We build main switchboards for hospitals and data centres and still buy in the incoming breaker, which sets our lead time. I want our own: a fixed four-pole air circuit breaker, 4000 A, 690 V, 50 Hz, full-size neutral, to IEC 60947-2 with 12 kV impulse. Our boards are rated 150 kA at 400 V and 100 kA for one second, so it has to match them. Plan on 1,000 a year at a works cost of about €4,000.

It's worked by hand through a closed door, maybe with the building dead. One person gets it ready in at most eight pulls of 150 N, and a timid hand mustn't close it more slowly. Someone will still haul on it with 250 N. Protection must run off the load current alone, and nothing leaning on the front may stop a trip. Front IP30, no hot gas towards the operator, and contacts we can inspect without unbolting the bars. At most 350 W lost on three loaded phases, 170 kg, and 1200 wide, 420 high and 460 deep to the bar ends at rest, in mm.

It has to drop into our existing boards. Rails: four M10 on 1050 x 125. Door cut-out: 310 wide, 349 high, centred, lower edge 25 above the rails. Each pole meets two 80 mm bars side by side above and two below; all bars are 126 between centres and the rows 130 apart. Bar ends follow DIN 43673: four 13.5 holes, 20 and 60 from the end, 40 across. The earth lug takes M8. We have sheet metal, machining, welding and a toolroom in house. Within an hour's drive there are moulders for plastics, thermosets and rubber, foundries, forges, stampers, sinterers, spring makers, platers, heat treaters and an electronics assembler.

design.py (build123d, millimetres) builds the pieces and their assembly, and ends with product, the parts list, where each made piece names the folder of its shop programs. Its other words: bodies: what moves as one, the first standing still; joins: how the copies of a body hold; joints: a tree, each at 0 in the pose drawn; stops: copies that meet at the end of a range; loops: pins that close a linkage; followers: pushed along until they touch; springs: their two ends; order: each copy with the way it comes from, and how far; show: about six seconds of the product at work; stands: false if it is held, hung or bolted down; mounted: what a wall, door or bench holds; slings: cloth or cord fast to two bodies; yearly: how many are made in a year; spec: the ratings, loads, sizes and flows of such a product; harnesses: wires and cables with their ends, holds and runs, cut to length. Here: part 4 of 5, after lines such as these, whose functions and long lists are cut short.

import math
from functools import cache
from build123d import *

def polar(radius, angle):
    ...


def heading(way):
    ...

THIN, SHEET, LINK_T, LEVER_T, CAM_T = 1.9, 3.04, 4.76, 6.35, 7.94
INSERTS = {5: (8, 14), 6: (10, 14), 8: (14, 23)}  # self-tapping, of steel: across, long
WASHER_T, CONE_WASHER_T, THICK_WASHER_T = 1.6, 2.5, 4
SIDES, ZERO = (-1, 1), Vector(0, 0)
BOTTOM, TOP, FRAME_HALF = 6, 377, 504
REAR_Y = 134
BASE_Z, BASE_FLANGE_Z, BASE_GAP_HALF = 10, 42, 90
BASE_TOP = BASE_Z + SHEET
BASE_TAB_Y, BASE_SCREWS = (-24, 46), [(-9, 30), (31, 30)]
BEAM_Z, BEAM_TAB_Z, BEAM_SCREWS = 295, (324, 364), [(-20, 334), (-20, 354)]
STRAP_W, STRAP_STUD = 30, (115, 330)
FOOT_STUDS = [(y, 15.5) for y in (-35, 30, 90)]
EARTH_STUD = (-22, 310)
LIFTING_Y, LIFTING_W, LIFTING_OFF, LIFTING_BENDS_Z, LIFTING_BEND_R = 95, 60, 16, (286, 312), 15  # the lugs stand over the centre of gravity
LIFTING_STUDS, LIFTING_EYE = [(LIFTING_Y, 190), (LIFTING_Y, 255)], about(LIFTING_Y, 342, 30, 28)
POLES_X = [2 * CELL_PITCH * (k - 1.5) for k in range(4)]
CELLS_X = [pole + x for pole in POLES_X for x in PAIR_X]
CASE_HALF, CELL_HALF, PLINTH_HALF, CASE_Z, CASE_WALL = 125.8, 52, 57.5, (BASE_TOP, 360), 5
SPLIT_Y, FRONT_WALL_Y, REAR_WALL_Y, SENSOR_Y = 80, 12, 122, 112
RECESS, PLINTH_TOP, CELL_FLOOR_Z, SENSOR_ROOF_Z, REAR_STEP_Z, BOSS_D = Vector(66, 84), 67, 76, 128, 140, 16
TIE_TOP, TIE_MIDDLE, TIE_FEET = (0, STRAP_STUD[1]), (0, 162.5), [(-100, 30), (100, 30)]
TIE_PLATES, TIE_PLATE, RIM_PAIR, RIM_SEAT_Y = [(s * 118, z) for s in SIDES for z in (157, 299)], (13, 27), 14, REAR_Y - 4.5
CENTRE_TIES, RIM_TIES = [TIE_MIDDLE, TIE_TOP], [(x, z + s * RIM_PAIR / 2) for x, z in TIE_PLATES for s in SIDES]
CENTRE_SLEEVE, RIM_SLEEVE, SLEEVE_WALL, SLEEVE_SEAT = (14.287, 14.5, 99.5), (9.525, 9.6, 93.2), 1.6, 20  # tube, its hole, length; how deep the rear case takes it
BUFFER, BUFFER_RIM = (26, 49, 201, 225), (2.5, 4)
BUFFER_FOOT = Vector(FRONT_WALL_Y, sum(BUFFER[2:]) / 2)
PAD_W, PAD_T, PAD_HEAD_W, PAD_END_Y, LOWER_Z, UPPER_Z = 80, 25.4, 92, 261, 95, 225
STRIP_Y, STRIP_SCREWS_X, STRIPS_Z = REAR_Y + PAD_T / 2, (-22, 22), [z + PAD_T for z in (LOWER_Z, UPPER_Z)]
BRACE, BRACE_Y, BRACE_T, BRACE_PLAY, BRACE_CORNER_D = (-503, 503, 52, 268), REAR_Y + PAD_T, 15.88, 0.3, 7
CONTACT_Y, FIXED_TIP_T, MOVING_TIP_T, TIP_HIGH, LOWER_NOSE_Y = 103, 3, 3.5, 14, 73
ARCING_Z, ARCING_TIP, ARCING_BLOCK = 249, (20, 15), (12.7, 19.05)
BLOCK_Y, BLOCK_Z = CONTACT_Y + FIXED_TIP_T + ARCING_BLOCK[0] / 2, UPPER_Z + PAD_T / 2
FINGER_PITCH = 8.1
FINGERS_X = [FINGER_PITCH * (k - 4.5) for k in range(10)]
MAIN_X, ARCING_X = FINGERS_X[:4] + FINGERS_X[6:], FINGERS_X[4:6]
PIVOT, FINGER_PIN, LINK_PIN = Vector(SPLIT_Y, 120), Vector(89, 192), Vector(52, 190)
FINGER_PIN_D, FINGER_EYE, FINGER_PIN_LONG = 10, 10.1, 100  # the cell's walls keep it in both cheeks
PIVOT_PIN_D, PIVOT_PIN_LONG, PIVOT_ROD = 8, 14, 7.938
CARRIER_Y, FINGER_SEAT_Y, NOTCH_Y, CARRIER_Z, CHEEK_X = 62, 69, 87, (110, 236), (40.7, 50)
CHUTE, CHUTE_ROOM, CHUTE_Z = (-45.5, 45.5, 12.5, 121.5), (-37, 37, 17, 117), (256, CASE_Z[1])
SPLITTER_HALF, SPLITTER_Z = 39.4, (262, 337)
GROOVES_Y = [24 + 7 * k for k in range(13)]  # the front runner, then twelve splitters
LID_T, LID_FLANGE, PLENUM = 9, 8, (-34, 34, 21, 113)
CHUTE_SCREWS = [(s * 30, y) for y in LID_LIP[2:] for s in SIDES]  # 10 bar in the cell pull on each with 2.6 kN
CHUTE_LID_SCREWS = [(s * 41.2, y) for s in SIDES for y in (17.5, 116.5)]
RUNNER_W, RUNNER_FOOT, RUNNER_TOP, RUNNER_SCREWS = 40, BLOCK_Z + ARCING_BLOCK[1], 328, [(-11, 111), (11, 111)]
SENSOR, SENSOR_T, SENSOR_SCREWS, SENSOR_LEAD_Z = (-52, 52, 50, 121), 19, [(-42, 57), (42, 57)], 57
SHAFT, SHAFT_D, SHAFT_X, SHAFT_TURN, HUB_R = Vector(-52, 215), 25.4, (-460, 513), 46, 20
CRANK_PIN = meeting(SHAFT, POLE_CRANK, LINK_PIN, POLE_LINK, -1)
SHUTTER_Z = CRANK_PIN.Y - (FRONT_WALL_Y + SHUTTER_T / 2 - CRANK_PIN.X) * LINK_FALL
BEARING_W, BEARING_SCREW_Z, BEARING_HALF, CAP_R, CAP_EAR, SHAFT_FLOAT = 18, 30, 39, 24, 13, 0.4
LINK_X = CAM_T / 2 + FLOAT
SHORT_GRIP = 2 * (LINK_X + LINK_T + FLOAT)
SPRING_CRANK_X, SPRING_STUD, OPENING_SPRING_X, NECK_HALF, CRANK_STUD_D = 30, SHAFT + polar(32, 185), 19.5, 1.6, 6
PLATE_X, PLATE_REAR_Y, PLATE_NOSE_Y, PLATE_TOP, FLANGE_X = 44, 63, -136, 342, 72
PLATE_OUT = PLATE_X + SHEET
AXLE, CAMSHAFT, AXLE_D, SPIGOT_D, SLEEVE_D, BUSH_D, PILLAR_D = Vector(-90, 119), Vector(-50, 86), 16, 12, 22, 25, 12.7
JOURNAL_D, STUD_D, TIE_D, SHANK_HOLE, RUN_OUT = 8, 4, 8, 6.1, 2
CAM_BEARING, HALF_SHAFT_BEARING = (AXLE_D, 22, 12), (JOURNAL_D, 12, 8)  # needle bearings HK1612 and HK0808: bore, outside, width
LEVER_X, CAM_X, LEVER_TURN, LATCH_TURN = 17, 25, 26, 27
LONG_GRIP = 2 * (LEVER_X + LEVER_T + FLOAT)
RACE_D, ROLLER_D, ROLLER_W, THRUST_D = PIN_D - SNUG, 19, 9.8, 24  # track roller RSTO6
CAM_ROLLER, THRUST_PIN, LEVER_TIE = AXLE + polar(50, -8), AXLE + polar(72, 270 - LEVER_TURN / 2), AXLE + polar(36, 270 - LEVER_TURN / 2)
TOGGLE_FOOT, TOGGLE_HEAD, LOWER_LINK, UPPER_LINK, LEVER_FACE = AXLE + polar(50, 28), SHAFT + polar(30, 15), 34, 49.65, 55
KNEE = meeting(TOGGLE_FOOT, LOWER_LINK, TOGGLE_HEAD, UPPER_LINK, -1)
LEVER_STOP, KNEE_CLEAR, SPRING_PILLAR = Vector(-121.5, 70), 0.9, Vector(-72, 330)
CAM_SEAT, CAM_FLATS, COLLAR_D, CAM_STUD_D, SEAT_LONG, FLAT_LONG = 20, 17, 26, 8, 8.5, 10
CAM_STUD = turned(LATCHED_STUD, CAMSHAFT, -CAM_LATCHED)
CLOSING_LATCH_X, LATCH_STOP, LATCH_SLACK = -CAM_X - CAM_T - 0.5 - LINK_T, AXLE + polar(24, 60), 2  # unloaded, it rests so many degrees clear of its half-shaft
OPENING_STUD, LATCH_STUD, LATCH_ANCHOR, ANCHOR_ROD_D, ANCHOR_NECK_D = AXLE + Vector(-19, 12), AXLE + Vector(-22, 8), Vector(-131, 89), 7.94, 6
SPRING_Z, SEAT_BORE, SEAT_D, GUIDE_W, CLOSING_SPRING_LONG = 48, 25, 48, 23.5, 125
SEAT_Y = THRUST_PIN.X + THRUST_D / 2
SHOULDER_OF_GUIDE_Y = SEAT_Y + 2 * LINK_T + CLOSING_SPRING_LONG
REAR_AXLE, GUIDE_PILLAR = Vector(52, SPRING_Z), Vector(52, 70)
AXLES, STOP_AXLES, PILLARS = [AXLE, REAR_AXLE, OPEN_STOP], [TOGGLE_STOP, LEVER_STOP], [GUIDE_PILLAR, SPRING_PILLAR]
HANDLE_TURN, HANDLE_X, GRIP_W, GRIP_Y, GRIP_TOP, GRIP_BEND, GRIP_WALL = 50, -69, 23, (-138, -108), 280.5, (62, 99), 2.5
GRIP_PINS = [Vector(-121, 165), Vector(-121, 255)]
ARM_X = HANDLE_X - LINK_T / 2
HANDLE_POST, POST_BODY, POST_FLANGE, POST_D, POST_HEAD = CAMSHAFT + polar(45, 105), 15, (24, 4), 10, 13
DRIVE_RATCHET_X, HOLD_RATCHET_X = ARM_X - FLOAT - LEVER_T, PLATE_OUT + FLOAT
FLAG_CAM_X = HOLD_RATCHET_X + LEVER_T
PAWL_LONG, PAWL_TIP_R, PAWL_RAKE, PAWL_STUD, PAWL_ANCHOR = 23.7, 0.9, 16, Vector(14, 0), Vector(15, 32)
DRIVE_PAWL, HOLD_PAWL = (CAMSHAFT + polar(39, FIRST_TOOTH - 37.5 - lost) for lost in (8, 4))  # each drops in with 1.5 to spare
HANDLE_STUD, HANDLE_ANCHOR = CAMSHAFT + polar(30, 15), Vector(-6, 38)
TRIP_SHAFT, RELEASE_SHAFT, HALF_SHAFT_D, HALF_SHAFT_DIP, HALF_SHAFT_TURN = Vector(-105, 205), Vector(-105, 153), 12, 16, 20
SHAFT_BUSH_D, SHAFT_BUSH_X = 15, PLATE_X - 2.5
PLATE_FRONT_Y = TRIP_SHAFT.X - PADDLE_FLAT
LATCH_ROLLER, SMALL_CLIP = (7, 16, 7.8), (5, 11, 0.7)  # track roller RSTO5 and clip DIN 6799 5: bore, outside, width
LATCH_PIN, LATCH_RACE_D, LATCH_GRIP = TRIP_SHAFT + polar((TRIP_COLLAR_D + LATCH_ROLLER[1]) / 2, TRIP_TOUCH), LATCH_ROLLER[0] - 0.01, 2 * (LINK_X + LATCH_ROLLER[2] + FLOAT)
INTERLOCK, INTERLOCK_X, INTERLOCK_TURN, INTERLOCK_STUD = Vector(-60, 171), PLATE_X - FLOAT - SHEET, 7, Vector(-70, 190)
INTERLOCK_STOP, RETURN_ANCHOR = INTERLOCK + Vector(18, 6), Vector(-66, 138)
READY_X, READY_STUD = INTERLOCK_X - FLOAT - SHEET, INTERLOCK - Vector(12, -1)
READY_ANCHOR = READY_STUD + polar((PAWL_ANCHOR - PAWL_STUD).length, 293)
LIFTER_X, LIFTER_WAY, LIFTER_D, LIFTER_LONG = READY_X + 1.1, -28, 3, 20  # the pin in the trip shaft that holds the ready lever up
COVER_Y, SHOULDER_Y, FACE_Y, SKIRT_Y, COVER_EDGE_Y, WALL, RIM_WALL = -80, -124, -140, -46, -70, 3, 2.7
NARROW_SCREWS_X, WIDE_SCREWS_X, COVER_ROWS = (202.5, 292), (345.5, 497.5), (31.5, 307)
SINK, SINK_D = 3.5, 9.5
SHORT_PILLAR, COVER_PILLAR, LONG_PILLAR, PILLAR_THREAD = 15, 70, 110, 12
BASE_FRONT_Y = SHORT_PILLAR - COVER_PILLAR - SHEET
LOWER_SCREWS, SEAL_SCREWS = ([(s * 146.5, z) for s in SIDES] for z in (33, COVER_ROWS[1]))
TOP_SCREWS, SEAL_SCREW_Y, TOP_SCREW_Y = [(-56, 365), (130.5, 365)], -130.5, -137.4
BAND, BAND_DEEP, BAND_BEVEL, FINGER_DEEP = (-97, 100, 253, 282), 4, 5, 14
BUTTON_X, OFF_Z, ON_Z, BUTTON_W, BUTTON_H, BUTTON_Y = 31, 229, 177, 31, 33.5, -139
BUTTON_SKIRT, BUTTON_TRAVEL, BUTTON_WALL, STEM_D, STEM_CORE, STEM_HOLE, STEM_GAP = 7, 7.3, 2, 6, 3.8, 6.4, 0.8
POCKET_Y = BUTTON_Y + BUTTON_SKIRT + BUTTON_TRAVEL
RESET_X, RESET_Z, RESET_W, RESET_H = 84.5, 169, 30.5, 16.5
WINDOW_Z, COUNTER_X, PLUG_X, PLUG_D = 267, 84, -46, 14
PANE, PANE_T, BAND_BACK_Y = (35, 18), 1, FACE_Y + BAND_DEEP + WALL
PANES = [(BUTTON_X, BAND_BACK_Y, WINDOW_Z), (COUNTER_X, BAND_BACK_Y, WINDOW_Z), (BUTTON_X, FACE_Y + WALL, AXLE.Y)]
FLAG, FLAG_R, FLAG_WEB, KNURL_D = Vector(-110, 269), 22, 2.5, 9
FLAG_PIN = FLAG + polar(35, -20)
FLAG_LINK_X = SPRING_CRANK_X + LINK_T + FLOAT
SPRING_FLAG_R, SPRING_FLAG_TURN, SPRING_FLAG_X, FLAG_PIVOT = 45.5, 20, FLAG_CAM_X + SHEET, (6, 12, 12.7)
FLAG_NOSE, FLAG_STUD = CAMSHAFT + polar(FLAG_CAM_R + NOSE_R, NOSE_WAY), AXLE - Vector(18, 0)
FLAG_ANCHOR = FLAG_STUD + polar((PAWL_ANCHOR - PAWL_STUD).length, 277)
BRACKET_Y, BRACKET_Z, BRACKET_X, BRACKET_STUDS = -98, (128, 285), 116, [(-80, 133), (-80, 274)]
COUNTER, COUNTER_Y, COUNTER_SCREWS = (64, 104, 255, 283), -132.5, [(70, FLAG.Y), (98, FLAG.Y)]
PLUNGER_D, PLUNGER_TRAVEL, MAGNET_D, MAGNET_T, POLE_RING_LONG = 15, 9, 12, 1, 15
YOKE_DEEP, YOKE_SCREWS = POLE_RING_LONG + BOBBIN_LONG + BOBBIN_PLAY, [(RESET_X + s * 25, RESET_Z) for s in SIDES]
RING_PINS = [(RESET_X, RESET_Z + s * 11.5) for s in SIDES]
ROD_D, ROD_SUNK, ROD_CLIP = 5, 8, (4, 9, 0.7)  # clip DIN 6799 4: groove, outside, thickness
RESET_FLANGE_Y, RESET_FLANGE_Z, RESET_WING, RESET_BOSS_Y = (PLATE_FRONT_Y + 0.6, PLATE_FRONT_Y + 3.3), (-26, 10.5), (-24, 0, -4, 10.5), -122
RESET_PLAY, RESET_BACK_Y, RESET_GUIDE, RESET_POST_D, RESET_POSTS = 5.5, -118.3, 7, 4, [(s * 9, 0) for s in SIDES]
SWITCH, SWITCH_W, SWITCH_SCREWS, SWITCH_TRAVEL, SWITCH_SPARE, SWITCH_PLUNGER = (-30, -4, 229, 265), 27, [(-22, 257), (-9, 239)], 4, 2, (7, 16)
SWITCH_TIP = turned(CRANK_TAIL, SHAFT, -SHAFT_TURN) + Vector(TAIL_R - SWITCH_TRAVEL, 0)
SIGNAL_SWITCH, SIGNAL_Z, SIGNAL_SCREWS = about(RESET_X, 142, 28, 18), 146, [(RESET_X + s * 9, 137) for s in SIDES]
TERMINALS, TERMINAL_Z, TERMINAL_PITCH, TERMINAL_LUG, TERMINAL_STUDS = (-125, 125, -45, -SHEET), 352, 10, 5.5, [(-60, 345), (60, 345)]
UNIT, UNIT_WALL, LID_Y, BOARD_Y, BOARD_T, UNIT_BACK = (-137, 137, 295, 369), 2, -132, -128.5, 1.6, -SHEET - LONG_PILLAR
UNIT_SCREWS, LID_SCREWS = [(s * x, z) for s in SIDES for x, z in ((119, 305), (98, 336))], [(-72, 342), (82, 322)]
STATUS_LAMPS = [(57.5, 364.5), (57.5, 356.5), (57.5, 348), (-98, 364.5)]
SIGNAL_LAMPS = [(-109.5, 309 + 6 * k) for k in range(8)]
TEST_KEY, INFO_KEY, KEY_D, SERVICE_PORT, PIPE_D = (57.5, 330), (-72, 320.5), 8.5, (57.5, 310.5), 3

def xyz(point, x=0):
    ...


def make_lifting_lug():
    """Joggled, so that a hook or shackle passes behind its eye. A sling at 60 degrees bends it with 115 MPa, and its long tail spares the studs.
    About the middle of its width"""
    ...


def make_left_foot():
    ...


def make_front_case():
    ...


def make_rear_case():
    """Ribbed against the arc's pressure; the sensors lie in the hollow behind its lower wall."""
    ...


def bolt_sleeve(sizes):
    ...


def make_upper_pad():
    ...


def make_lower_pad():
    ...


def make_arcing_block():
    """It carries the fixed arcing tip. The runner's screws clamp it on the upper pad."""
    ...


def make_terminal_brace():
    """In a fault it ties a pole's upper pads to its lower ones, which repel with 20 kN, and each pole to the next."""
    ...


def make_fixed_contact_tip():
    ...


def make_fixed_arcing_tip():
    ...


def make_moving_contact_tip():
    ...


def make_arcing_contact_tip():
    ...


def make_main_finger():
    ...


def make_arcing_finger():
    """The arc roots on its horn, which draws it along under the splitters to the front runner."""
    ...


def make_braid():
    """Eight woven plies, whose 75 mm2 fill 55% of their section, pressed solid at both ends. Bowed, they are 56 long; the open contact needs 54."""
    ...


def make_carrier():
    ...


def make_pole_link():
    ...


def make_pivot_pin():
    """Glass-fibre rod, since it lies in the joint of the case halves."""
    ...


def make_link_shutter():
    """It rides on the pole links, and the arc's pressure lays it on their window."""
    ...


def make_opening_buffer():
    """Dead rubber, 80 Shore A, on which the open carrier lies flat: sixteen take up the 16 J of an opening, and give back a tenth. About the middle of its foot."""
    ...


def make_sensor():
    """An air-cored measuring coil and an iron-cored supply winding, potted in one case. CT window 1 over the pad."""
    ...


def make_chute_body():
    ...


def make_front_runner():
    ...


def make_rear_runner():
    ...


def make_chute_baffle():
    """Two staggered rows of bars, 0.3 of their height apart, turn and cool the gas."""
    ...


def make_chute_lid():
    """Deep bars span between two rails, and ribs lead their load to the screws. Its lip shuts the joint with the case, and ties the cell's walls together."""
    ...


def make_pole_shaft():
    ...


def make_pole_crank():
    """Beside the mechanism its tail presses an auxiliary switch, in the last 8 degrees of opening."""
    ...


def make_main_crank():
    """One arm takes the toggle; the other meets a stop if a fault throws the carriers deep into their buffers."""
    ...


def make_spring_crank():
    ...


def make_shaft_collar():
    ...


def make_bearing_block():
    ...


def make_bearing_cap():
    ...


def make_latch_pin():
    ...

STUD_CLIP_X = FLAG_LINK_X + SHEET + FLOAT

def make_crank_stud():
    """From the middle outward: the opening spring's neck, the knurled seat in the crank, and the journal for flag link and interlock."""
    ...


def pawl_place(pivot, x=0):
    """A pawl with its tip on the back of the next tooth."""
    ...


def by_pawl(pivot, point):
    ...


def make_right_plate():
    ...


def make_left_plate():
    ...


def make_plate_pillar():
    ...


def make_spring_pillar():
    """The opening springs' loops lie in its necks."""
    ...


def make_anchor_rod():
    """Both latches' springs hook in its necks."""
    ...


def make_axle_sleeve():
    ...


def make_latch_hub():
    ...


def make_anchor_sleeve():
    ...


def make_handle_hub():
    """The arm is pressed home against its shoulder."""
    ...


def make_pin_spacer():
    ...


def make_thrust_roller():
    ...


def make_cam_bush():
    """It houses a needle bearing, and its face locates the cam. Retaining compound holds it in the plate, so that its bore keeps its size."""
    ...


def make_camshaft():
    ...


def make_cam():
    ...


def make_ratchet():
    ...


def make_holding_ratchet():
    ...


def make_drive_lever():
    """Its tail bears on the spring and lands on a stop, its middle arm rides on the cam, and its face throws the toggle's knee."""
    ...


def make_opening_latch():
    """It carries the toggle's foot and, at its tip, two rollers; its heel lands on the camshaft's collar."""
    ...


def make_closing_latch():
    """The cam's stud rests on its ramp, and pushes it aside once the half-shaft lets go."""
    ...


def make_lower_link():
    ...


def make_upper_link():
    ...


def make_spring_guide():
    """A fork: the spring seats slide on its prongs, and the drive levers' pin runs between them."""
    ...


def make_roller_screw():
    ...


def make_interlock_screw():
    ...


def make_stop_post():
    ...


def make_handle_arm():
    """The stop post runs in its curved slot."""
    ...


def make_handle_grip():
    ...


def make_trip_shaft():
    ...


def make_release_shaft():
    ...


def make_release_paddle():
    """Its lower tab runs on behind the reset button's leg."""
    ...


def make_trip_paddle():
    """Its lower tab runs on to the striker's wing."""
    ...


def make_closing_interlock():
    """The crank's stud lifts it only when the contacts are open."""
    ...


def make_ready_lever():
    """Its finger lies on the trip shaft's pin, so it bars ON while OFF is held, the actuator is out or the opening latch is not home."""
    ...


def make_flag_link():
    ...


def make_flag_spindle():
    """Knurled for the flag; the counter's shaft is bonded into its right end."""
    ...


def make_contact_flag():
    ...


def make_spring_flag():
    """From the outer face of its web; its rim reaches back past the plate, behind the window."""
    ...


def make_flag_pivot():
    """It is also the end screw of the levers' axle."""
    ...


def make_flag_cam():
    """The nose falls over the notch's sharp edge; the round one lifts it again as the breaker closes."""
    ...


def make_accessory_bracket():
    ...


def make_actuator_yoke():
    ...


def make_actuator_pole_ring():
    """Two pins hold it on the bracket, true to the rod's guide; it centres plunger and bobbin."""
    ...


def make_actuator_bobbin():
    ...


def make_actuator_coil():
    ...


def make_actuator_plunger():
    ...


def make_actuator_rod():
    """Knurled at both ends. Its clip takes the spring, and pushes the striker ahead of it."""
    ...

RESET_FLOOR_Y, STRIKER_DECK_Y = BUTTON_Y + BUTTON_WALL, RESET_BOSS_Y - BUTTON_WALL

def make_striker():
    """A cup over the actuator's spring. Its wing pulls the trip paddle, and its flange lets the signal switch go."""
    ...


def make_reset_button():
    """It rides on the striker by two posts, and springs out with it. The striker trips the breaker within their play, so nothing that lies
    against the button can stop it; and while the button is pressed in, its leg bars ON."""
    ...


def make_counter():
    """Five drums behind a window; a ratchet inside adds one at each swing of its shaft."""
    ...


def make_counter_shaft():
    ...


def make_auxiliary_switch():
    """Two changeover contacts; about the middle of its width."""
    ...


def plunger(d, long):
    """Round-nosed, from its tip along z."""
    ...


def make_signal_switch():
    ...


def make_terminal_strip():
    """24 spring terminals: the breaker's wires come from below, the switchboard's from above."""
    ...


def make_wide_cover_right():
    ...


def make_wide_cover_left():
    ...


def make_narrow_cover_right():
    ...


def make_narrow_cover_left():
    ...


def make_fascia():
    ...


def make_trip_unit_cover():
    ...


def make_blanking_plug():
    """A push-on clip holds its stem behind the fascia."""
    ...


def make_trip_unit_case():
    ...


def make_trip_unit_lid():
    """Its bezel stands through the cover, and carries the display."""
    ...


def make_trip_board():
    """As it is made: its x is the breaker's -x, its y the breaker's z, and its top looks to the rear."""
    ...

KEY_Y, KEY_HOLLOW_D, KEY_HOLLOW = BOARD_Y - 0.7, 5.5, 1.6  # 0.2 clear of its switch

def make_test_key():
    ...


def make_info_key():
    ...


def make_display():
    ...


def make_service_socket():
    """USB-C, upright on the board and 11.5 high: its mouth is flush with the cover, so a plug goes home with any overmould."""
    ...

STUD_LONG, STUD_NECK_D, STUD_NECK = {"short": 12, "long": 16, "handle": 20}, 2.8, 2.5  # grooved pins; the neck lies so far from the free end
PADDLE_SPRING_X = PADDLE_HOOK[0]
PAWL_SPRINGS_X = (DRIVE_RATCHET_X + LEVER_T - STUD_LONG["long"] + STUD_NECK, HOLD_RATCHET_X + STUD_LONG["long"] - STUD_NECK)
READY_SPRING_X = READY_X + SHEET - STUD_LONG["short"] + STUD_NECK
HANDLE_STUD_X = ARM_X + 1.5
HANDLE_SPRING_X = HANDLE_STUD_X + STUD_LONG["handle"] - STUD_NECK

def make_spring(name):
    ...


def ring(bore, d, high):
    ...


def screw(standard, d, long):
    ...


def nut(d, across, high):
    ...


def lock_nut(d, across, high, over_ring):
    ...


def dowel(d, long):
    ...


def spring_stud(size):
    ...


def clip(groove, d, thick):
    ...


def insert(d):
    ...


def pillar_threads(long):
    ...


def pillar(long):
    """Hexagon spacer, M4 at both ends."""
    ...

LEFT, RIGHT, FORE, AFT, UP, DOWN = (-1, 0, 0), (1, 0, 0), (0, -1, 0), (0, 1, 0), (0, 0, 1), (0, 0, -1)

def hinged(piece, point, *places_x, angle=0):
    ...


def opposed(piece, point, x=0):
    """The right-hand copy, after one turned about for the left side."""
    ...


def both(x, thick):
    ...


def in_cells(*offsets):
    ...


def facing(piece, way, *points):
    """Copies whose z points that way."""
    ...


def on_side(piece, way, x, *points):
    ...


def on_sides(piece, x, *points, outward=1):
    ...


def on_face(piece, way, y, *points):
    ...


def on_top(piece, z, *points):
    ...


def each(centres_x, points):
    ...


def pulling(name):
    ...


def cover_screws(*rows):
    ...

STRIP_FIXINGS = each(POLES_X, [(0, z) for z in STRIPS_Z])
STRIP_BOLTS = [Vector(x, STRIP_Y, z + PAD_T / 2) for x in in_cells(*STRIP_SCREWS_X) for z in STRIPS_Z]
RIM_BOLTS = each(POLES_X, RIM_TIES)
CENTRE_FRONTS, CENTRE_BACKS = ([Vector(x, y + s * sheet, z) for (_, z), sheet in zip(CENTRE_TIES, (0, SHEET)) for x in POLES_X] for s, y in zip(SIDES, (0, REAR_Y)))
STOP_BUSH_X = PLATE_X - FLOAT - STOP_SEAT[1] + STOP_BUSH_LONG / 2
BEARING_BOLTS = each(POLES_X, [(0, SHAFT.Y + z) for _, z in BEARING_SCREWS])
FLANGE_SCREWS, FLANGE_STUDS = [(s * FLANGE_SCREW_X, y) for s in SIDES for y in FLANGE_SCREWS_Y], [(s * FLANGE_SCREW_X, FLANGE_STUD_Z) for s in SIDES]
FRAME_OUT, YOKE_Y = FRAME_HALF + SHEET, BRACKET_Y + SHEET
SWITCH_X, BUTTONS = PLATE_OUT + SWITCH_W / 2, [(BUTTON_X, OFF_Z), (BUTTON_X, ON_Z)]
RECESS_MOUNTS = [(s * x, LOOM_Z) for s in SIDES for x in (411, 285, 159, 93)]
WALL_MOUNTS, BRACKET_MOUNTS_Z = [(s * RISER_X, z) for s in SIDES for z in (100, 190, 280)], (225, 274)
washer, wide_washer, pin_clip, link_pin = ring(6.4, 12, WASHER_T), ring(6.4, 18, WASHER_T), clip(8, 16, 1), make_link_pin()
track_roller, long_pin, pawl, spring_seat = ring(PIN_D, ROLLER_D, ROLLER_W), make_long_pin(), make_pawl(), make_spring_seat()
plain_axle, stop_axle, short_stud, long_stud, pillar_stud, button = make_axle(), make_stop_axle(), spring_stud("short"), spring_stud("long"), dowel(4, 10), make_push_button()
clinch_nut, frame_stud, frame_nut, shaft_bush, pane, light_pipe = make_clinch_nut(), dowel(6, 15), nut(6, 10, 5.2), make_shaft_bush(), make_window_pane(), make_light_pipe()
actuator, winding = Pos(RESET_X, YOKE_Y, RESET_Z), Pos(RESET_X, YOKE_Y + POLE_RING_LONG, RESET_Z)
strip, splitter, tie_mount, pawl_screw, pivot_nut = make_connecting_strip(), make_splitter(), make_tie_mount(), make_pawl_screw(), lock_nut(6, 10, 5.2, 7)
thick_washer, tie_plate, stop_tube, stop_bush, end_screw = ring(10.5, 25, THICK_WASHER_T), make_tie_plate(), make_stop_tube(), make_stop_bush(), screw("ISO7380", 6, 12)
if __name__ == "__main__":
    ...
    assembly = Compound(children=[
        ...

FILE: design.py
        Location() * make_left_foot(),  # Left foot-1
        *on_sides(clinch_nut, FRAME_HALF - SHEET, *BASE_SCREWS, *BEAM_SCREWS, outward=-1) + facing(clinch_nut, DOWN, *[(x, y, BASE_Z) for x, y in FLANGE_SCREWS]),  # Clinch nut
        *on_sides(screw("ISO7380", 6, 12), FRAME_OUT, *BASE_SCREWS, *BEAM_SCREWS),  # Frame screw
        *on_sides(frame_stud, FRAME_HALF, *FOOT_STUDS, STRAP_STUD) + on_face(frame_stud, FORE, 0, *FLANGE_STUDS),  # Frame stud
        *on_sides(washer, FRAME_OUT + SHEET, *FOOT_STUDS, STRAP_STUD) + on_face(washer, FORE, -2 * SHEET, *FLANGE_STUDS),  # Frame washer
        *on_sides(frame_nut, FRAME_OUT + SHEET + WASHER_T, *FOOT_STUDS, STRAP_STUD) + on_face(frame_nut, FORE, -2 * SHEET - WASHER_T, *FLANGE_STUDS),  # Frame nut
        *opposed(make_lifting_lug(), (LIFTING_Y, 0), FRAME_OUT),  # Lifting lug
        *on_sides(dowel(6, 20), FRAME_HALF, *LIFTING_STUDS),  # Lug stud
        *on_sides(washer, FRAME_OUT + LEVER_T, *LIFTING_STUDS),  # Frame washer
        *on_sides(frame_nut, FRAME_OUT + LEVER_T + WASHER_T, *LIFTING_STUDS),  # Frame nut
        *on_side(dowel(8, 20), LEFT, -FRAME_HALF, EARTH_STUD),  # Earth stud
        *on_side(ring(8.4, 16, WASHER_T), LEFT, -FRAME_OUT, EARTH_STUD),  # Earth washer
        *on_side(nut(8, 13, 6.8), LEFT, -FRAME_OUT - WASHER_T, EARTH_STUD),  # Earth nut

        *hinged(make_front_case(), ZERO, *POLES_X),  # Front case
        *hinged(make_rear_case(), ZERO, *POLES_X),  # Rear case
        *on_face(insert(8), FORE, 0, *BEARING_BOLTS),  # Bearing insert
        *on_face(insert(6), AFT, SPLIT_Y, *each(POLES_X, TIE_FEET)),  # Tie insert
        *on_face(insert(6), AFT, REAR_Y, *STRIP_FIXINGS),  # Strip insert
        *on_top(insert(5), CASE_Z[1], *each(CELLS_X, CHUTE_SCREWS)),  # Chute insert
        *on_face(bolt_sleeve(RIM_SLEEVE), AFT, LEVER_T, *RIM_BOLTS),  # Rim sleeve
        *[Pos(x, 0, z) * tie_plate for x, z in each(POLES_X, TIE_PLATES)],  # Tie plate
        *on_face(washer, AFT, RIM_SEAT_Y, *RIM_BOLTS),  # Case washer
        *on_face(screw("ISO4762", 6, 130), AFT, RIM_SEAT_Y + WASHER_T, *RIM_BOLTS),  # Case screw
        *on_face(bolt_sleeve(CENTRE_SLEEVE), AFT, 0, *each(POLES_X, CENTRE_TIES)),  # Centre sleeve
        *facing(thick_washer, AFT, *CENTRE_BACKS) + facing(thick_washer, FORE, *CENTRE_FRONTS),  # Centre washer
        *facing(screw("ISO4762", 10, 160), AFT, *[at + Vector(0, THICK_WASHER_T) for at in CENTRE_BACKS]),  # Centre bolt
        *facing(nut(10, 16, 8.4), FORE, *[at - Vector(0, THICK_WASHER_T) for at in CENTRE_FRONTS]),  # Centre nut
        *on_face(screw("ISO4762", 6, 65), AFT, REAR_Y + SHEET, *each(POLES_X, TIE_FEET)),  # Tie bolt
        *hinged(make_upper_pad(), (0, UPPER_Z), *CELLS_X),  # Upper pad
        *hinged(make_lower_pad(), (0, LOWER_Z), *CELLS_X),  # Lower pad
        *[Pos(x, STRIP_Y, z) * strip for x, z in STRIP_FIXINGS],  # Connecting strip
        *facing(ring(10.5, 23, CONE_WASHER_T), UP, *STRIP_BOLTS),  # Conical washer
        *facing(screw("ISO4762", 10, 50), UP, *[at + Vector(0, 0, CONE_WASHER_T) for at in STRIP_BOLTS]),  # Strip bolt
        Pos(0, BRACE_Y, 0) * make_terminal_brace(),  # Terminal brace-1

        *on_face(washer, AFT, BRACE_Y + BRACE_T, *STRIP_FIXINGS),  # Strip washer
        *on_face(screw("ISO4762", 6, 55), AFT, BRACE_Y + BRACE_T + WASHER_T, *STRIP_FIXINGS),  # Strip screw
        *hinged(make_sensor(), (SENSOR_Y, 0), *CELLS_X),  # Current sensor
        *on_face(screw("TAPPING", 4.2, 25), AFT, SENSOR_Y + SENSOR_T - 6, *each(CELLS_X, SENSOR_SCREWS)),  # Sensor screw
        *hinged(make_fixed_contact_tip(), (CONTACT_Y, UPPER_Z), *in_cells(-3 * FINGER_PITCH, 3 * FINGER_PITCH)),  # Fixed contact tip
        *hinged(make_arcing_block(), (BLOCK_Y, BLOCK_Z), *CELLS_X),  # Arcing block
        *hinged(make_fixed_arcing_tip(), (CONTACT_Y, ARCING_Z), *CELLS_X),  # Fixed arcing tip
        *hinged(make_carrier(), ZERO, *CELLS_X),  # Contact carrier
        *hinged(make_main_finger(), FINGER_PIN, *in_cells(*[x - CAM_T / 2 for x in MAIN_X])),  # Main finger
        *hinged(make_arcing_finger(), FINGER_PIN, *in_cells(*[x - CAM_T / 2 for x in ARCING_X])),  # Arcing finger
        *hinged(make_moving_contact_tip(), (CONTACT_Y, UPPER_Z), *in_cells(*MAIN_X)),  # Moving contact tip
        *hinged(make_arcing_contact_tip(), (CONTACT_Y, ARCING_Z), *in_cells(*ARCING_X)),  # Arcing contact tip
        *on_face(make_spring("Finger spring"), AFT, FINGER_SEAT_Y, *[(x, UPPER_Z) for x in in_cells(*FINGERS_X)]),  # Finger spring
        *hinged(make_braid(), ZERO, *in_cells(*FINGERS_X)),  # Braid
        *facing(dowel(FINGER_PIN_D, FINGER_PIN_LONG), RIGHT, *[xyz(FINGER_PIN, x) for x in in_cells(-FINGER_PIN_LONG / 2)]),  # Finger pin
        *hinged(make_pivot_pin(), PIVOT, *in_cells(*both(CHEEK_X[0] + 0.8, PIVOT_PIN_LONG))),  # Pivot pin
        *hinged(make_pole_link(), CRANK_PIN, *in_cells(*both(LINK_X, LINK_T)), angle=heading(LINK_PIN - CRANK_PIN)),  # Pole link
        *hinged(link_pin, LINK_PIN, *CELLS_X) + [Pos(xyz(CRANK_PIN, x)) * Rot(Z=180 * (x > 0)) * link_pin for x in CELLS_X],  # Link pin
        *hinged(link_pin, TOGGLE_FOOT) + hinged(link_pin, TOGGLE_HEAD),  # Link pin
        *facing(pin_clip, RIGHT, *[xyz(LINK_PIN, x) for x in in_cells(SHORT_GRIP / 2)], *[xyz(CRANK_PIN, x) for x in in_cells(SHORT_GRIP / 2) if x < 0]),  # Pin clip
        *facing(pin_clip, LEFT, *[xyz(CRANK_PIN, x) for x in in_cells(-SHORT_GRIP / 2) if x > 0]),  # Pin clip
        *on_side(pin_clip, RIGHT, SHORT_GRIP / 2, TOGGLE_FOOT, TOGGLE_HEAD) + on_side(pin_clip, RIGHT, LONG_GRIP / 2, KNEE, THRUST_PIN),  # Pin clip
        *hinged(make_link_shutter(), (FRONT_WALL_Y, SHUTTER_Z), *CELLS_X),  # Link shutter
        *hinged(make_opening_buffer(), BUFFER_FOOT, *in_cells(*[s * (BUFFER[0] + BUFFER[1]) / 2 for s in SIDES])),  # Opening buffer

        *hinged(make_chute_body(), ZERO, *CELLS_X),  # Chute body
        *[Pos(x, y, SPLITTER_Z[0]) * splitter for x in CELLS_X for y in GROOVES_Y[1:]],  # Arc splitter
        *hinged(make_front_runner(), (GROOVES_Y[0], SPLITTER_Z[0]), *CELLS_X),  # Front arc runner
        *hinged(make_rear_runner(), ZERO, *CELLS_X),  # Rear arc runner
        *on_top(screw("ISO4762", 5, 30), RUNNER_FOOT + THIN, *each(CELLS_X, RUNNER_SCREWS)),  # Runner screw
        *hinged(make_chute_baffle(), (0, SPLITTER_Z[1]), *CELLS_X),  # Chute baffle
        *hinged(make_chute_lid(), ZERO, *CELLS_X),  # Chute lid
        *on_top(screw("TAPPING", 3.5, 16), CHUTE_Z[1] + LID_FLANGE, *each(CELLS_X, CHUTE_LID_SCREWS)),  # Chute lid screw
        *on_top(screw("ISO7045", 5, 20), CHUTE_Z[1] + LID_FLANGE, *each(CELLS_X, CHUTE_SCREWS)),  # Chute screw

        *hinged(make_pole_shaft(), SHAFT),  # Pole shaft
        *hinged(make_pole_crank(), SHAFT, *in_cells(-CAM_T / 2)),  # Pole crank
        *hinged(make_main_crank(), SHAFT, *both(LINK_X, LINK_T)),  # Main crank
        *hinged(make_spring_crank(), SHAFT, *both(SPRING_CRANK_X, LINK_T)),  # Spring crank
        *hinged(make_shaft_collar(), SHAFT, *both(POLES_X[2] - BEARING_W / 2 - SHAFT_FLOAT - LINK_T, LINK_T)),  # Shaft collar
        *opposed(make_crank_stud(), SPRING_STUD),  # Crank stud
        *hinged(make_bearing_block(), (0, SHAFT.Y), *POLES_X),  # Bearing block
        *hinged(make_bearing_cap(), SHAFT, *POLES_X),  # Bearing cap
        *on_face(screw("ISO4762", 8, 80), FORE, SHAFT.X - CAP_EAR, *BEARING_BOLTS),  # Bearing screw
        *pulling("Opening spring"),  # Opening spring

        Location() * make_left_plate(),  # Left mechanism plate-1
        Location() * make_right_plate(),  # Right mechanism plate-1
        *hinged(make_plate_pillar(), GUIDE_PILLAR),  # Plate pillar
        *hinged(make_spring_pillar(), SPRING_PILLAR),  # Spring pillar
        *on_sides(screw("ISO7380", 6, 12), PLATE_OUT, *PILLARS),  # Pillar screw
        *[Pos(xyz(at)) * plain_axle for at in AXLES],  # Axle
        *[Pos(xyz(at)) * stop_axle for at in STOP_AXLES],  # Stop axle
        *[Pos(xyz(at)) * stop_tube for at in STOP_AXLES],  # Stop tube
        *[Pos(xyz(at, s * STOP_BUSH_X)) * stop_bush for at in STOP_AXLES for s in SIDES],  # Stop bush
        *on_sides(wide_washer, PLATE_OUT, *AXLES, *STOP_AXLES) + on_side(wide_washer, LEFT, DRIVE_RATCHET_X, CAMSHAFT) + on_side(wide_washer, RIGHT, FLAG_CAM_X + SHEET, CAMSHAFT),  # End washer
        *on_side(end_screw, LEFT, -PLATE_OUT - WASHER_T, *AXLES, *STOP_AXLES) + on_side(end_screw, RIGHT, PLATE_OUT + WASHER_T, *AXLES[1:], *STOP_AXLES),  # End screw
        *on_side(end_screw, LEFT, DRIVE_RATCHET_X - WASHER_T, CAMSHAFT) + on_side(end_screw, RIGHT, FLAG_CAM_X + SHEET + WASHER_T, CAMSHAFT),  # End screw
        *on_top(screw("ISO7380", 6, 12), BASE_TOP + SHEET, *FLANGE_SCREWS),  # Flange screw
        *hinged(make_anchor_rod(), LATCH_ANCHOR),  # Anchor rod
        *opposed(make_axle_sleeve(), AXLE, LINK_X),  # Axle sleeve
        *opposed(make_latch_hub(), AXLE, LONG_GRIP / 2),  # Latch hub
        *opposed(make_anchor_sleeve(), REAR_AXLE, CAM_T / 2),  # Anchor sleeve
        Pos(-CAM_T / 2, 0, SPRING_Z) * make_spring_guide(),  # Spring guide-1
        Pos(0, SEAT_Y + LINK_T, SPRING_Z) * Rot(Z=-90) * spring_seat,  # Spring seat-1
        Pos(0, SHOULDER_OF_GUIDE_Y - LINK_T, SPRING_Z) * Rot(Z=90) * spring_seat,  # Spring seat-2
        *facing(make_spring("Closing spring"), AFT, (0, SEAT_Y + LINK_T, SPRING_Z)),  # Closing spring
        *hinged(make_drive_lever(), AXLE, *both(LEVER_X, LEVER_T)),  # Drive lever
        *on_side(dowel(TIE_D, 45), RIGHT, -22.5, LEVER_TIE),  # Lever tie
        *hinged(long_pin, KNEE) + hinged(long_pin, THRUST_PIN),  # Long pin
        *opposed(make_thrust_roller(), THRUST_PIN, LINK_X),  # Thrust roller
        *opposed(make_roller_screw(), CAM_ROLLER, LEVER_X + LEVER_T),  # Roller screw
        *on_sides(nut(8, 13, 4), LEVER_X, CAM_ROLLER, outward=-1),  # Roller nut
        *on_sides(track_roller, LONG_GRIP / 2, CAM_ROLLER) + on_sides(track_roller, LONG_GRIP / 2 - ROLLER_W, KNEE),  # Track roller
        *opposed(make_pin_spacer(), KNEE, SHORT_GRIP / 2),  # Pin spacer
        *hinged(make_lower_link(), TOGGLE_FOOT, *both(LINK_X, LINK_T), angle=heading(KNEE - TOGGLE_FOOT)),  # Lower toggle link
        *hinged(make_upper_link(), KNEE, -CAM_T / 2, angle=heading(TOGGLE_HEAD - KNEE)),  # Upper toggle link
        *hinged(make_opening_latch(), AXLE, -CAM_T / 2),  # Opening latch
        *hinged(make_latch_pin(), LATCH_PIN),  # Latch pin
        *on_sides(ring(*LATCH_ROLLER), LINK_X, LATCH_PIN),  # Latch roller
        *on_side(clip(*SMALL_CLIP), RIGHT, LATCH_GRIP / 2, LATCH_PIN),  # Latch pin clip
        *hinged(make_closing_latch(), AXLE, CLOSING_LATCH_X, angle=LATCH_SLACK),  # Closing latch
        *on_side(dowel(STUD_D, 12), RIGHT, -PLATE_OUT, LATCH_STOP) + on_side(dowel(STUD_D, 12), LEFT, PLATE_OUT, INTERLOCK_STOP),  # Latch stop pin
        *hinged(make_camshaft(), CAMSHAFT),  # Camshaft
        *opposed(make_cam_bush(), CAMSHAFT),  # Cam bush
        *on_sides(ring(*CAM_BEARING), PLATE_OUT - 0.5, CAMSHAFT, outward=-1),  # Cam bearing
        *hinged(make_cam(), CAMSHAFT, *both(CAM_X, CAM_T)),  # Cam
        *on_side(dowel(CAM_STUD_D, 14), LEFT, -CAM_X, CAM_STUD),  # Cam stud
        *hinged(make_ratchet(), CAMSHAFT, DRIVE_RATCHET_X),  # Ratchet
        *hinged(make_holding_ratchet(), CAMSHAFT, HOLD_RATCHET_X),  # Holding ratchet
        *[pawl_place(DRIVE_PAWL, DRIVE_RATCHET_X) * pawl, pawl_place(HOLD_PAWL, HOLD_RATCHET_X) * pawl],  # Pawl
        *[Pos(xyz(DRIVE_PAWL, ARM_X)) * Rot(Z=180) * pawl_screw, Pos(xyz(HOLD_PAWL, PLATE_OUT)) * pawl_screw],  # Pawl screw
        *on_side(pivot_nut, RIGHT, ARM_X + LINK_T, DRIVE_PAWL) + on_side(pivot_nut, LEFT, PLATE_X, HOLD_PAWL) + on_side(pivot_nut, RIGHT, PLATE_OUT, INTERLOCK),  # Pivot nut
        *hinged(make_handle_arm(), CAMSHAFT, ARM_X),  # Handle arm
        *hinged(make_handle_hub(), CAMSHAFT, ARM_X),  # Handle hub
        Pos(HANDLE_X, 0, 0) * make_handle_grip(),  # Handle grip-1
        *on_side(dowel(STUD_D, 20), RIGHT, HANDLE_X - 10, *GRIP_PINS),  # Grip pin
        Pos(xyz(HANDLE_POST, -PLATE_OUT)) * Rot(Z=180) * make_stop_post(),  # Stop post-1
        *opposed(shaft_bush, TRIP_SHAFT) + opposed(shaft_bush, RELEASE_SHAFT),  # Half shaft bush
        *on_sides(ring(*HALF_SHAFT_BEARING), SHAFT_BUSH_X, TRIP_SHAFT) + on_sides(ring(*HALF_SHAFT_BEARING), SHAFT_BUSH_X, RELEASE_SHAFT),  # Half shaft bearing
        *hinged(make_trip_shaft(), TRIP_SHAFT),  # Trip shaft
        *hinged(make_release_shaft(), RELEASE_SHAFT),  # Release shaft
        *hinged(make_trip_paddle(), TRIP_SHAFT),  # Trip paddle
        *hinged(make_release_paddle(), RELEASE_SHAFT),  # Release paddle
        *on_face(screw("ISO7045", 4, 10), FORE, PLATE_FRONT_Y - SHEET, (BUTTON_X, TRIP_SHAFT.Y), (BUTTON_X, RELEASE_SHAFT.Y)),  # Paddle screw
        *hinged(make_closing_interlock(), INTERLOCK, INTERLOCK_X),  # Closing interlock
        *hinged(make_ready_lever(), INTERLOCK, READY_X, angle=-INTERLOCK_TURN),  # Ready lever
        *facing(dowel(LIFTER_D, LIFTER_LONG), xyz(polar(1, LIFTER_WAY)), xyz(TRIP_SHAFT, LIFTER_X)),  # Lifter pin
        Pos(xyz(INTERLOCK, PLATE_X)) * Rot(Z=180) * make_interlock_screw(),  # Interlock screw-1
        *on_side(dowel(STUD_D, 8), RIGHT, FLAG_LINK_X - 1, FLAG_PIN) + on_face(dowel(STUD_D, 8), AFT, BRACKET_Y, *RING_PINS),  # Small pin
        *on_side(long_stud, LEFT, DRIVE_RATCHET_X + LEVER_T, by_pawl(DRIVE_PAWL, PAWL_STUD)),  # Long stud
        *on_side(long_stud, RIGHT, HOLD_RATCHET_X, by_pawl(HOLD_PAWL, PAWL_STUD)) + on_side(long_stud, LEFT, PLATE_OUT, RETURN_ANCHOR),  # Long stud
        *on_side(short_stud, RIGHT, CLOSING_LATCH_X, LATCH_STUD) + on_side(short_stud, LEFT, PADDLE_SPRING_X + STUD_LONG["short"] - STUD_NECK, INTERLOCK_STUD),  # Short stud
        *on_side(spring_stud("handle"), RIGHT, HANDLE_STUD_X, HANDLE_STUD) + on_side(spring_stud("handle"), LEFT, PAWL_SPRINGS_X[0] + STUD_LONG["handle"] - STUD_NECK, by_pawl(DRIVE_PAWL, PAWL_ANCHOR)),  # Anchor stud
        *on_side(spring_stud("handle"), RIGHT, PAWL_SPRINGS_X[1] - STUD_LONG["handle"] + STUD_NECK, by_pawl(HOLD_PAWL, PAWL_ANCHOR)),  # Anchor stud
        *on_side(short_stud, LEFT, HANDLE_SPRING_X + STUD_LONG["short"] - STUD_NECK, HANDLE_ANCHOR),  # Short stud
        *on_side(short_stud, LEFT, READY_X + SHEET, READY_STUD),  # Short stud
        *on_side(spring_stud("handle"), LEFT, READY_SPRING_X + STUD_LONG["handle"] - STUD_NECK, READY_ANCHOR),  # Anchor stud
        *on_sides(short_stud, 0, OPENING_STUD) + on_side(short_stud, RIGHT, PAWL_SPRINGS_X[1] - STUD_LONG["short"] + STUD_NECK, FLAG_STUD),  # Short stud
        *on_side(spring_stud("handle"), RIGHT, PAWL_SPRINGS_X[1] - STUD_LONG["handle"] + STUD_NECK, FLAG_ANCHOR),  # Anchor stud
        *pulling("Opening latch spring"),  # Opening latch spring
        *pulling("Latch spring"),  # Latch spring
        *pulling("Pawl spring"),  # Pawl spring
        *pulling("Handle spring"),  # Handle spring
        *pulling("Return spring"),  # Return spring
        *pulling("Interlock spring"),  # Interlock spring

        *hinged(make_flag_link(), SPRING_STUD, FLAG_LINK_X, angle=heading(FLAG_PIN - SPRING_STUD)),  # Flag link
        *on_side(clip(*SMALL_CLIP), RIGHT, STUD_CLIP_X, SPRING_STUD),  # Stud clip
        *hinged(make_flag_spindle(), FLAG),  # Flag spindle
        *hinged(make_contact_flag(), FLAG),  # Contact flag
        *hinged(make_spring_flag(), AXLE, SPRING_FLAG_X),  # Spring flag
        *hinged(make_flag_pivot(), AXLE, PLATE_OUT + WASHER_T),  # Flag pivot
        *hinged(make_flag_cam(), CAMSHAFT, FLAG_CAM_X),  # Flag cam
        Location() * make_accessory_bracket(),  # Accessory bracket-1
        *on_side(dowel(5, 15), RIGHT, PLATE_X, *BRACKET_STUDS),  # Bracket stud
        *on_side(lock_nut(5, 8, 4.7, 6.2), RIGHT, PLATE_OUT + SHEET, *BRACKET_STUDS),  # Bracket nut
        Location() * make_counter(),  # Counter-1
        *hinged(make_counter_shaft(), FLAG),  # Counter shaft
        *on_face(screw("ISO7045", 3, 8), AFT, YOKE_Y, *COUNTER_SCREWS),  # Counter screw
        actuator * make_actuator_yoke(),  # Actuator yoke-1
        actuator * make_actuator_pole_ring(),  # Actuator pole ring-1
        winding * make_actuator_bobbin(),  # Actuator bobbin-1
        winding * make_actuator_coil(),  # Actuator coil-1
        actuator * make_actuator_plunger(),  # Actuator plunger-1
        *on_face(dowel(MAGNET_D, MAGNET_T), FORE, YOKE_Y + YOKE_DEEP, (RESET_X, RESET_Z)),  # Holding magnet
        *on_face(screw("ISO7045", 3, 5), AFT, YOKE_Y + THIN, *YOKE_SCREWS),  # Yoke screw
        Pos(RESET_X, 0, RESET_Z) * make_actuator_rod(),  # Actuator rod-1
        *on_face(clip(*ROD_CLIP), AFT, RESET_BOSS_Y, (RESET_X, RESET_Z)),  # Rod clip
        *on_face(make_spring("Actuator spring"), FORE, BRACKET_Y, (RESET_X, RESET_Z)),  # Actuator spring
        Pos(RESET_X, 0, RESET_Z) * make_striker(),  # Striker-1
        *on_face(make_spring("Reset spring"), FORE, STRIKER_DECK_Y, (RESET_X, RESET_Z)),  # Reset spring
        Pos(RESET_X, 0, RESET_Z) * make_reset_button(),  # Reset button-1
        *on_face(ring(RESET_POST_D - 0.05, 9, 0.5), AFT, RESET_FLANGE_Y[1], *[(RESET_X + x, RESET_Z) for x, _ in RESET_POSTS]),  # Reset clip
        Location() * make_signal_switch(),  # Signal switch-1
        *on_face(plunger(4, 5), AFT, RESET_FLANGE_Y[1], (RESET_X, SIGNAL_Z)),  # Signal plunger
        *on_face(screw("ISO7045", 3, 10), FORE, BRACKET_Y - 6.5, *SIGNAL_SCREWS),  # Signal switch screw
        *hinged(make_auxiliary_switch(), ZERO, -SWITCH_X, SWITCH_X),  # Auxiliary switch
        *on_face(plunger(*SWITCH_PLUNGER), AFT, SWITCH_TIP.X, *[(s * SWITCH_X, SWITCH_TIP.Y) for s in SIDES]),  # Switch plunger
        *on_sides(screw("ISO7045", 3, 30), PLATE_OUT + SWITCH_W, *SWITCH_SCREWS),  # Switch screw
        Location() * make_terminal_strip(),  # Terminal strip-1
        *on_face(dowel(4, 15), FORE, 0, *TERMINAL_STUDS),  # Terminal strip stud
        *on_face(nut(4, 7, 3.2), FORE, -SHEET - TERMINAL_LUG, *TERMINAL_STUDS),  # Terminal strip nut
        *[Plane((x, RECESS.X, z), x_dir=RIGHT, z_dir=FORE).location * tie_mount for x, z in RECESS_MOUNTS],  # Tie mount
        *[Plane((x, 0, z), x_dir=UP, z_dir=FORE).location * tie_mount for x, z in WALL_MOUNTS],  # Tie mount
        *[Plane((RESET_X, YOKE_Y, z), x_dir=UP, z_dir=AFT).location * tie_mount for z in BRACKET_MOUNTS_Z],  # Tie mount

        Location() * make_trip_unit_case(),  # Trip unit case-1
        Plane((0, BOARD_Y, 0), x_dir=LEFT, z_dir=AFT).location * make_trip_board(),  # Trip unit board-1
        Pos(SERVICE_PORT[0], BOARD_Y, SERVICE_PORT[1]) * make_service_socket(),  # Service socket-1
        Location() * make_trip_unit_lid(),  # Trip unit lid-1
        Pos(0, FACE_Y, 0) * make_display(),  # Display-1
        Pos(TEST_KEY[0], KEY_Y, TEST_KEY[1]) * make_test_key(),  # Test key-1
        Pos(INFO_KEY[0], KEY_Y, INFO_KEY[1]) * make_info_key(),  # Info key-1
        *[Pos(x, BOARD_Y, z) * light_pipe for x, z in STATUS_LAMPS + SIGNAL_LAMPS],  # Light pipe
        *on_face(screw("TAPPING", 2.9, 13), FORE, LID_Y, *LID_SCREWS),  # Unit lid screw
        *on_face(screw("ISO7045", 4, 25), FORE, BOARD_Y, *UNIT_SCREWS),  # Unit screw

        *on_face(pillar_stud, FORE, BASE_FRONT_Y + SHEET, *LOWER_SCREWS, *cover_screws(COVER_ROWS[0])),  # Pillar stud
        *on_face(pillar_stud, FORE, 0, *UNIT_SCREWS, *SEAL_SCREWS, *cover_screws(COVER_ROWS[1])),  # Pillar stud
        *on_face(pillar(LONG_PILLAR), FORE, -SHEET, *UNIT_SCREWS, *SEAL_SCREWS),  # Long pillar
        *on_face(pillar(COVER_PILLAR), FORE, -SHEET, *cover_screws(COVER_ROWS[1])) + on_face(pillar(COVER_PILLAR), FORE, BASE_FRONT_Y, *LOWER_SCREWS),  # Cover pillar
        *on_face(pillar(SHORT_PILLAR), FORE, BASE_FRONT_Y, *cover_screws(COVER_ROWS[0])),  # Short pillar
        Location() * make_wide_cover_left(),  # Wide cover left-1
        Location() * make_wide_cover_right(),  # Wide cover right-1
        Location() * make_narrow_cover_left(),  # Narrow cover left-1
        Location() * make_narrow_cover_right(),  # Narrow cover right-1
        *on_face(screw("ISO7045", 4, 10), FORE, COVER_Y + SINK, *cover_screws(*COVER_ROWS)),  # Cover screw
        Location() * make_fascia(),  # Fascia-1
        Location() * make_trip_unit_cover(),  # Trip unit cover-1
        *on_face(screw("ISO7045", 4, 16), FORE, FACE_Y + SINK, *LOWER_SCREWS),  # Fascia screw
        *on_face(screw("ISO7045", 4, 25), FORE, SEAL_SCREW_Y, *SEAL_SCREWS),  # Seal screw
        *on_face(screw("TAPPING", 2.9, 8), FORE, TOP_SCREW_Y, *TOP_SCREWS),  # Unit cover screw
        Pos(BUTTON_X, BUTTON_Y, OFF_Z) * button,  # Off button-1
        Pos(BUTTON_X, BUTTON_Y, ON_Z) * button,  # On button-1
        *on_face(make_spring("Button spring"), FORE, POCKET_Y, *BUTTONS),  # Button spring

        *facing(ring(STEM_D - 0.05, 12, 0.5), AFT, *[(x, POCKET_Y + WALL, z) for x, z in BUTTONS], (PLUG_X, BAND_BACK_Y, WINDOW_Z)),  # Button clip
        *[Pos(at) * pane for at in PANES],  # Window pane
        Pos(PLUG_X, FACE_Y + BAND_DEEP, WINDOW_Z) * make_blanking_plug(),  # Blanking plug-1
    ])


# ================================================================ Product
def made(material, finish, *names, **words):
    return {name: {"folder": name.lower().replace(" ", "_"), "material": material, "finish": finish, **words} for name in names}


def bought(what, *names, **words):
    return {name: {"bought": what, **words} for name in names}


def thread(male, d, start, end):
    return {"male": male, "d": d, "pitch": {3: 0.5, 4: 0.7, 5: 0.8, 6: 1, 8: 1.25, 10: 1.5}[d], "from": start, "to": end}


def bought_insert(d, *names):
    across, long = INSERTS[d]
    return bought(f"self-tapping insert M{d}, {across} x {long}", *names, material="steel", finish="zinc steel",
                  threads=[thread(False, d, [0, 0, 0], [0, 0, -long]), {"male": True, "d": across, "pitch": -1.5, "from": [0, 0, 0], "to": [0, 0, -long]}])


def bought_pillar(long, name):
    return bought(f"hexagon spacer M4 x {long}, female at both ends", name, material="steel", finish="zinc steel",
                  threads=[thread(False, 4, [0, 0, start], [0, 0, end]) for start, end in pillar_threads(long)])


GREY, BLACK, ZINC, HARD = "#5c5f68 plastic", "black plastic", "zinc steel", "blackened steel"
pieces = {
    **made("galvanised steel DX51D", ZINC, "Side plate", "Left side plate", "Foot", "Left foot", "Base", "Front beam", "Rear strap",
           "Accessory bracket", "Flag link", "Flag cam", "Closing interlock", "Ready lever", "Release paddle", "Trip paddle"),
    **made("SMC", "#45474c plastic", "Front case", "Rear case", "Chute lid"),
    **made("SMC", "#b9b6ac plastic", "Contact carrier"),
    **made("BMC", "#b9b6ac plastic", "Chute body", "Chute baffle"),
    **made("bakelite", BLACK, "Bearing block"),
    **made("sintered steel", "steel", "Bearing cap"),
    **made("copper ETP", "silver", "Upper pad", "Lower pad", "Connecting strip", "Main finger", "Arcing finger", "Arcing block"),
    **made("silver contact AgNi", "silver", "Fixed contact tip", "Moving contact tip"),
    **made("tungsten-copper contact", "copper", "Fixed arcing tip", "Arcing contact tip"),
    **made("G10 laminate", "#a9b578 plastic", "Pole link"),
    **made("GPO-3 laminate", "#9c3a30 plastic", "Terminal brace"),
    **made("pultruded GRP", "#d8d6c4 plastic", "Pivot pin"),
    **made("filament-wound GRP", "#a9b578 plastic", "Rim sleeve", "Centre sleeve"),
    **made("rubber FKM", "black rubber", "Opening buffer"),
    **made("rubber PU", "#b5772e rubber", "Stop bush"),
    **made("steel DC01", "nickel", "Arc splitter", "Front arc runner", "Rear arc runner"),
    **made("steel DC01", ZINC, "Actuator yoke"),
    **made("alloy steel 42CrMo4", ZINC, "Pole shaft"),
    **made("structural steel S355", ZINC, "Left mechanism plate", "Right mechanism plate", "Pole crank", "Main crank", "Spring crank", "Shaft collar", "Spring guide", "Handle arm",
           "Lifting lug", "Tie plate"),
    **made("alloy steel 42CrMo4", HARD, "Cam", "Ratchet", "Holding ratchet", "Pawl", "Opening latch", "Closing latch", "Lower toggle link", "Upper toggle link", "Drive lever", "Axle",
           "Stop axle", "Stop tube", "Thrust roller", "Spring seat", "Crank stud"),
    **made("nitriding steel 31CrMoV9", HARD, "Camshaft", "Trip shaft", "Release shaft"),
    **made("case-hardening steel 16MnCr5", HARD, "Long pin", "Latch pin", "Roller screw"),
    **made("bolt steel 23MnB4", ZINC, "Link pin"),
    **made("steel C45", ZINC, "Pawl screw", "Interlock screw", "Flag pivot", "Plate pillar", "Spring pillar"),
    **made("mild steel S235", ZINC, "Stop post", set=True),
    **made("free-cutting steel 11SMnPb30", ZINC, "Axle sleeve", "Latch hub", "Handle hub", "Pin spacer", "Anchor sleeve", "Anchor rod", "Flag spindle", "Actuator plunger",
           "Actuator pole ring", "Cam bush", "Half shaft bush"),
    **made("stainless steel 303", "stainless steel", "Actuator rod"),
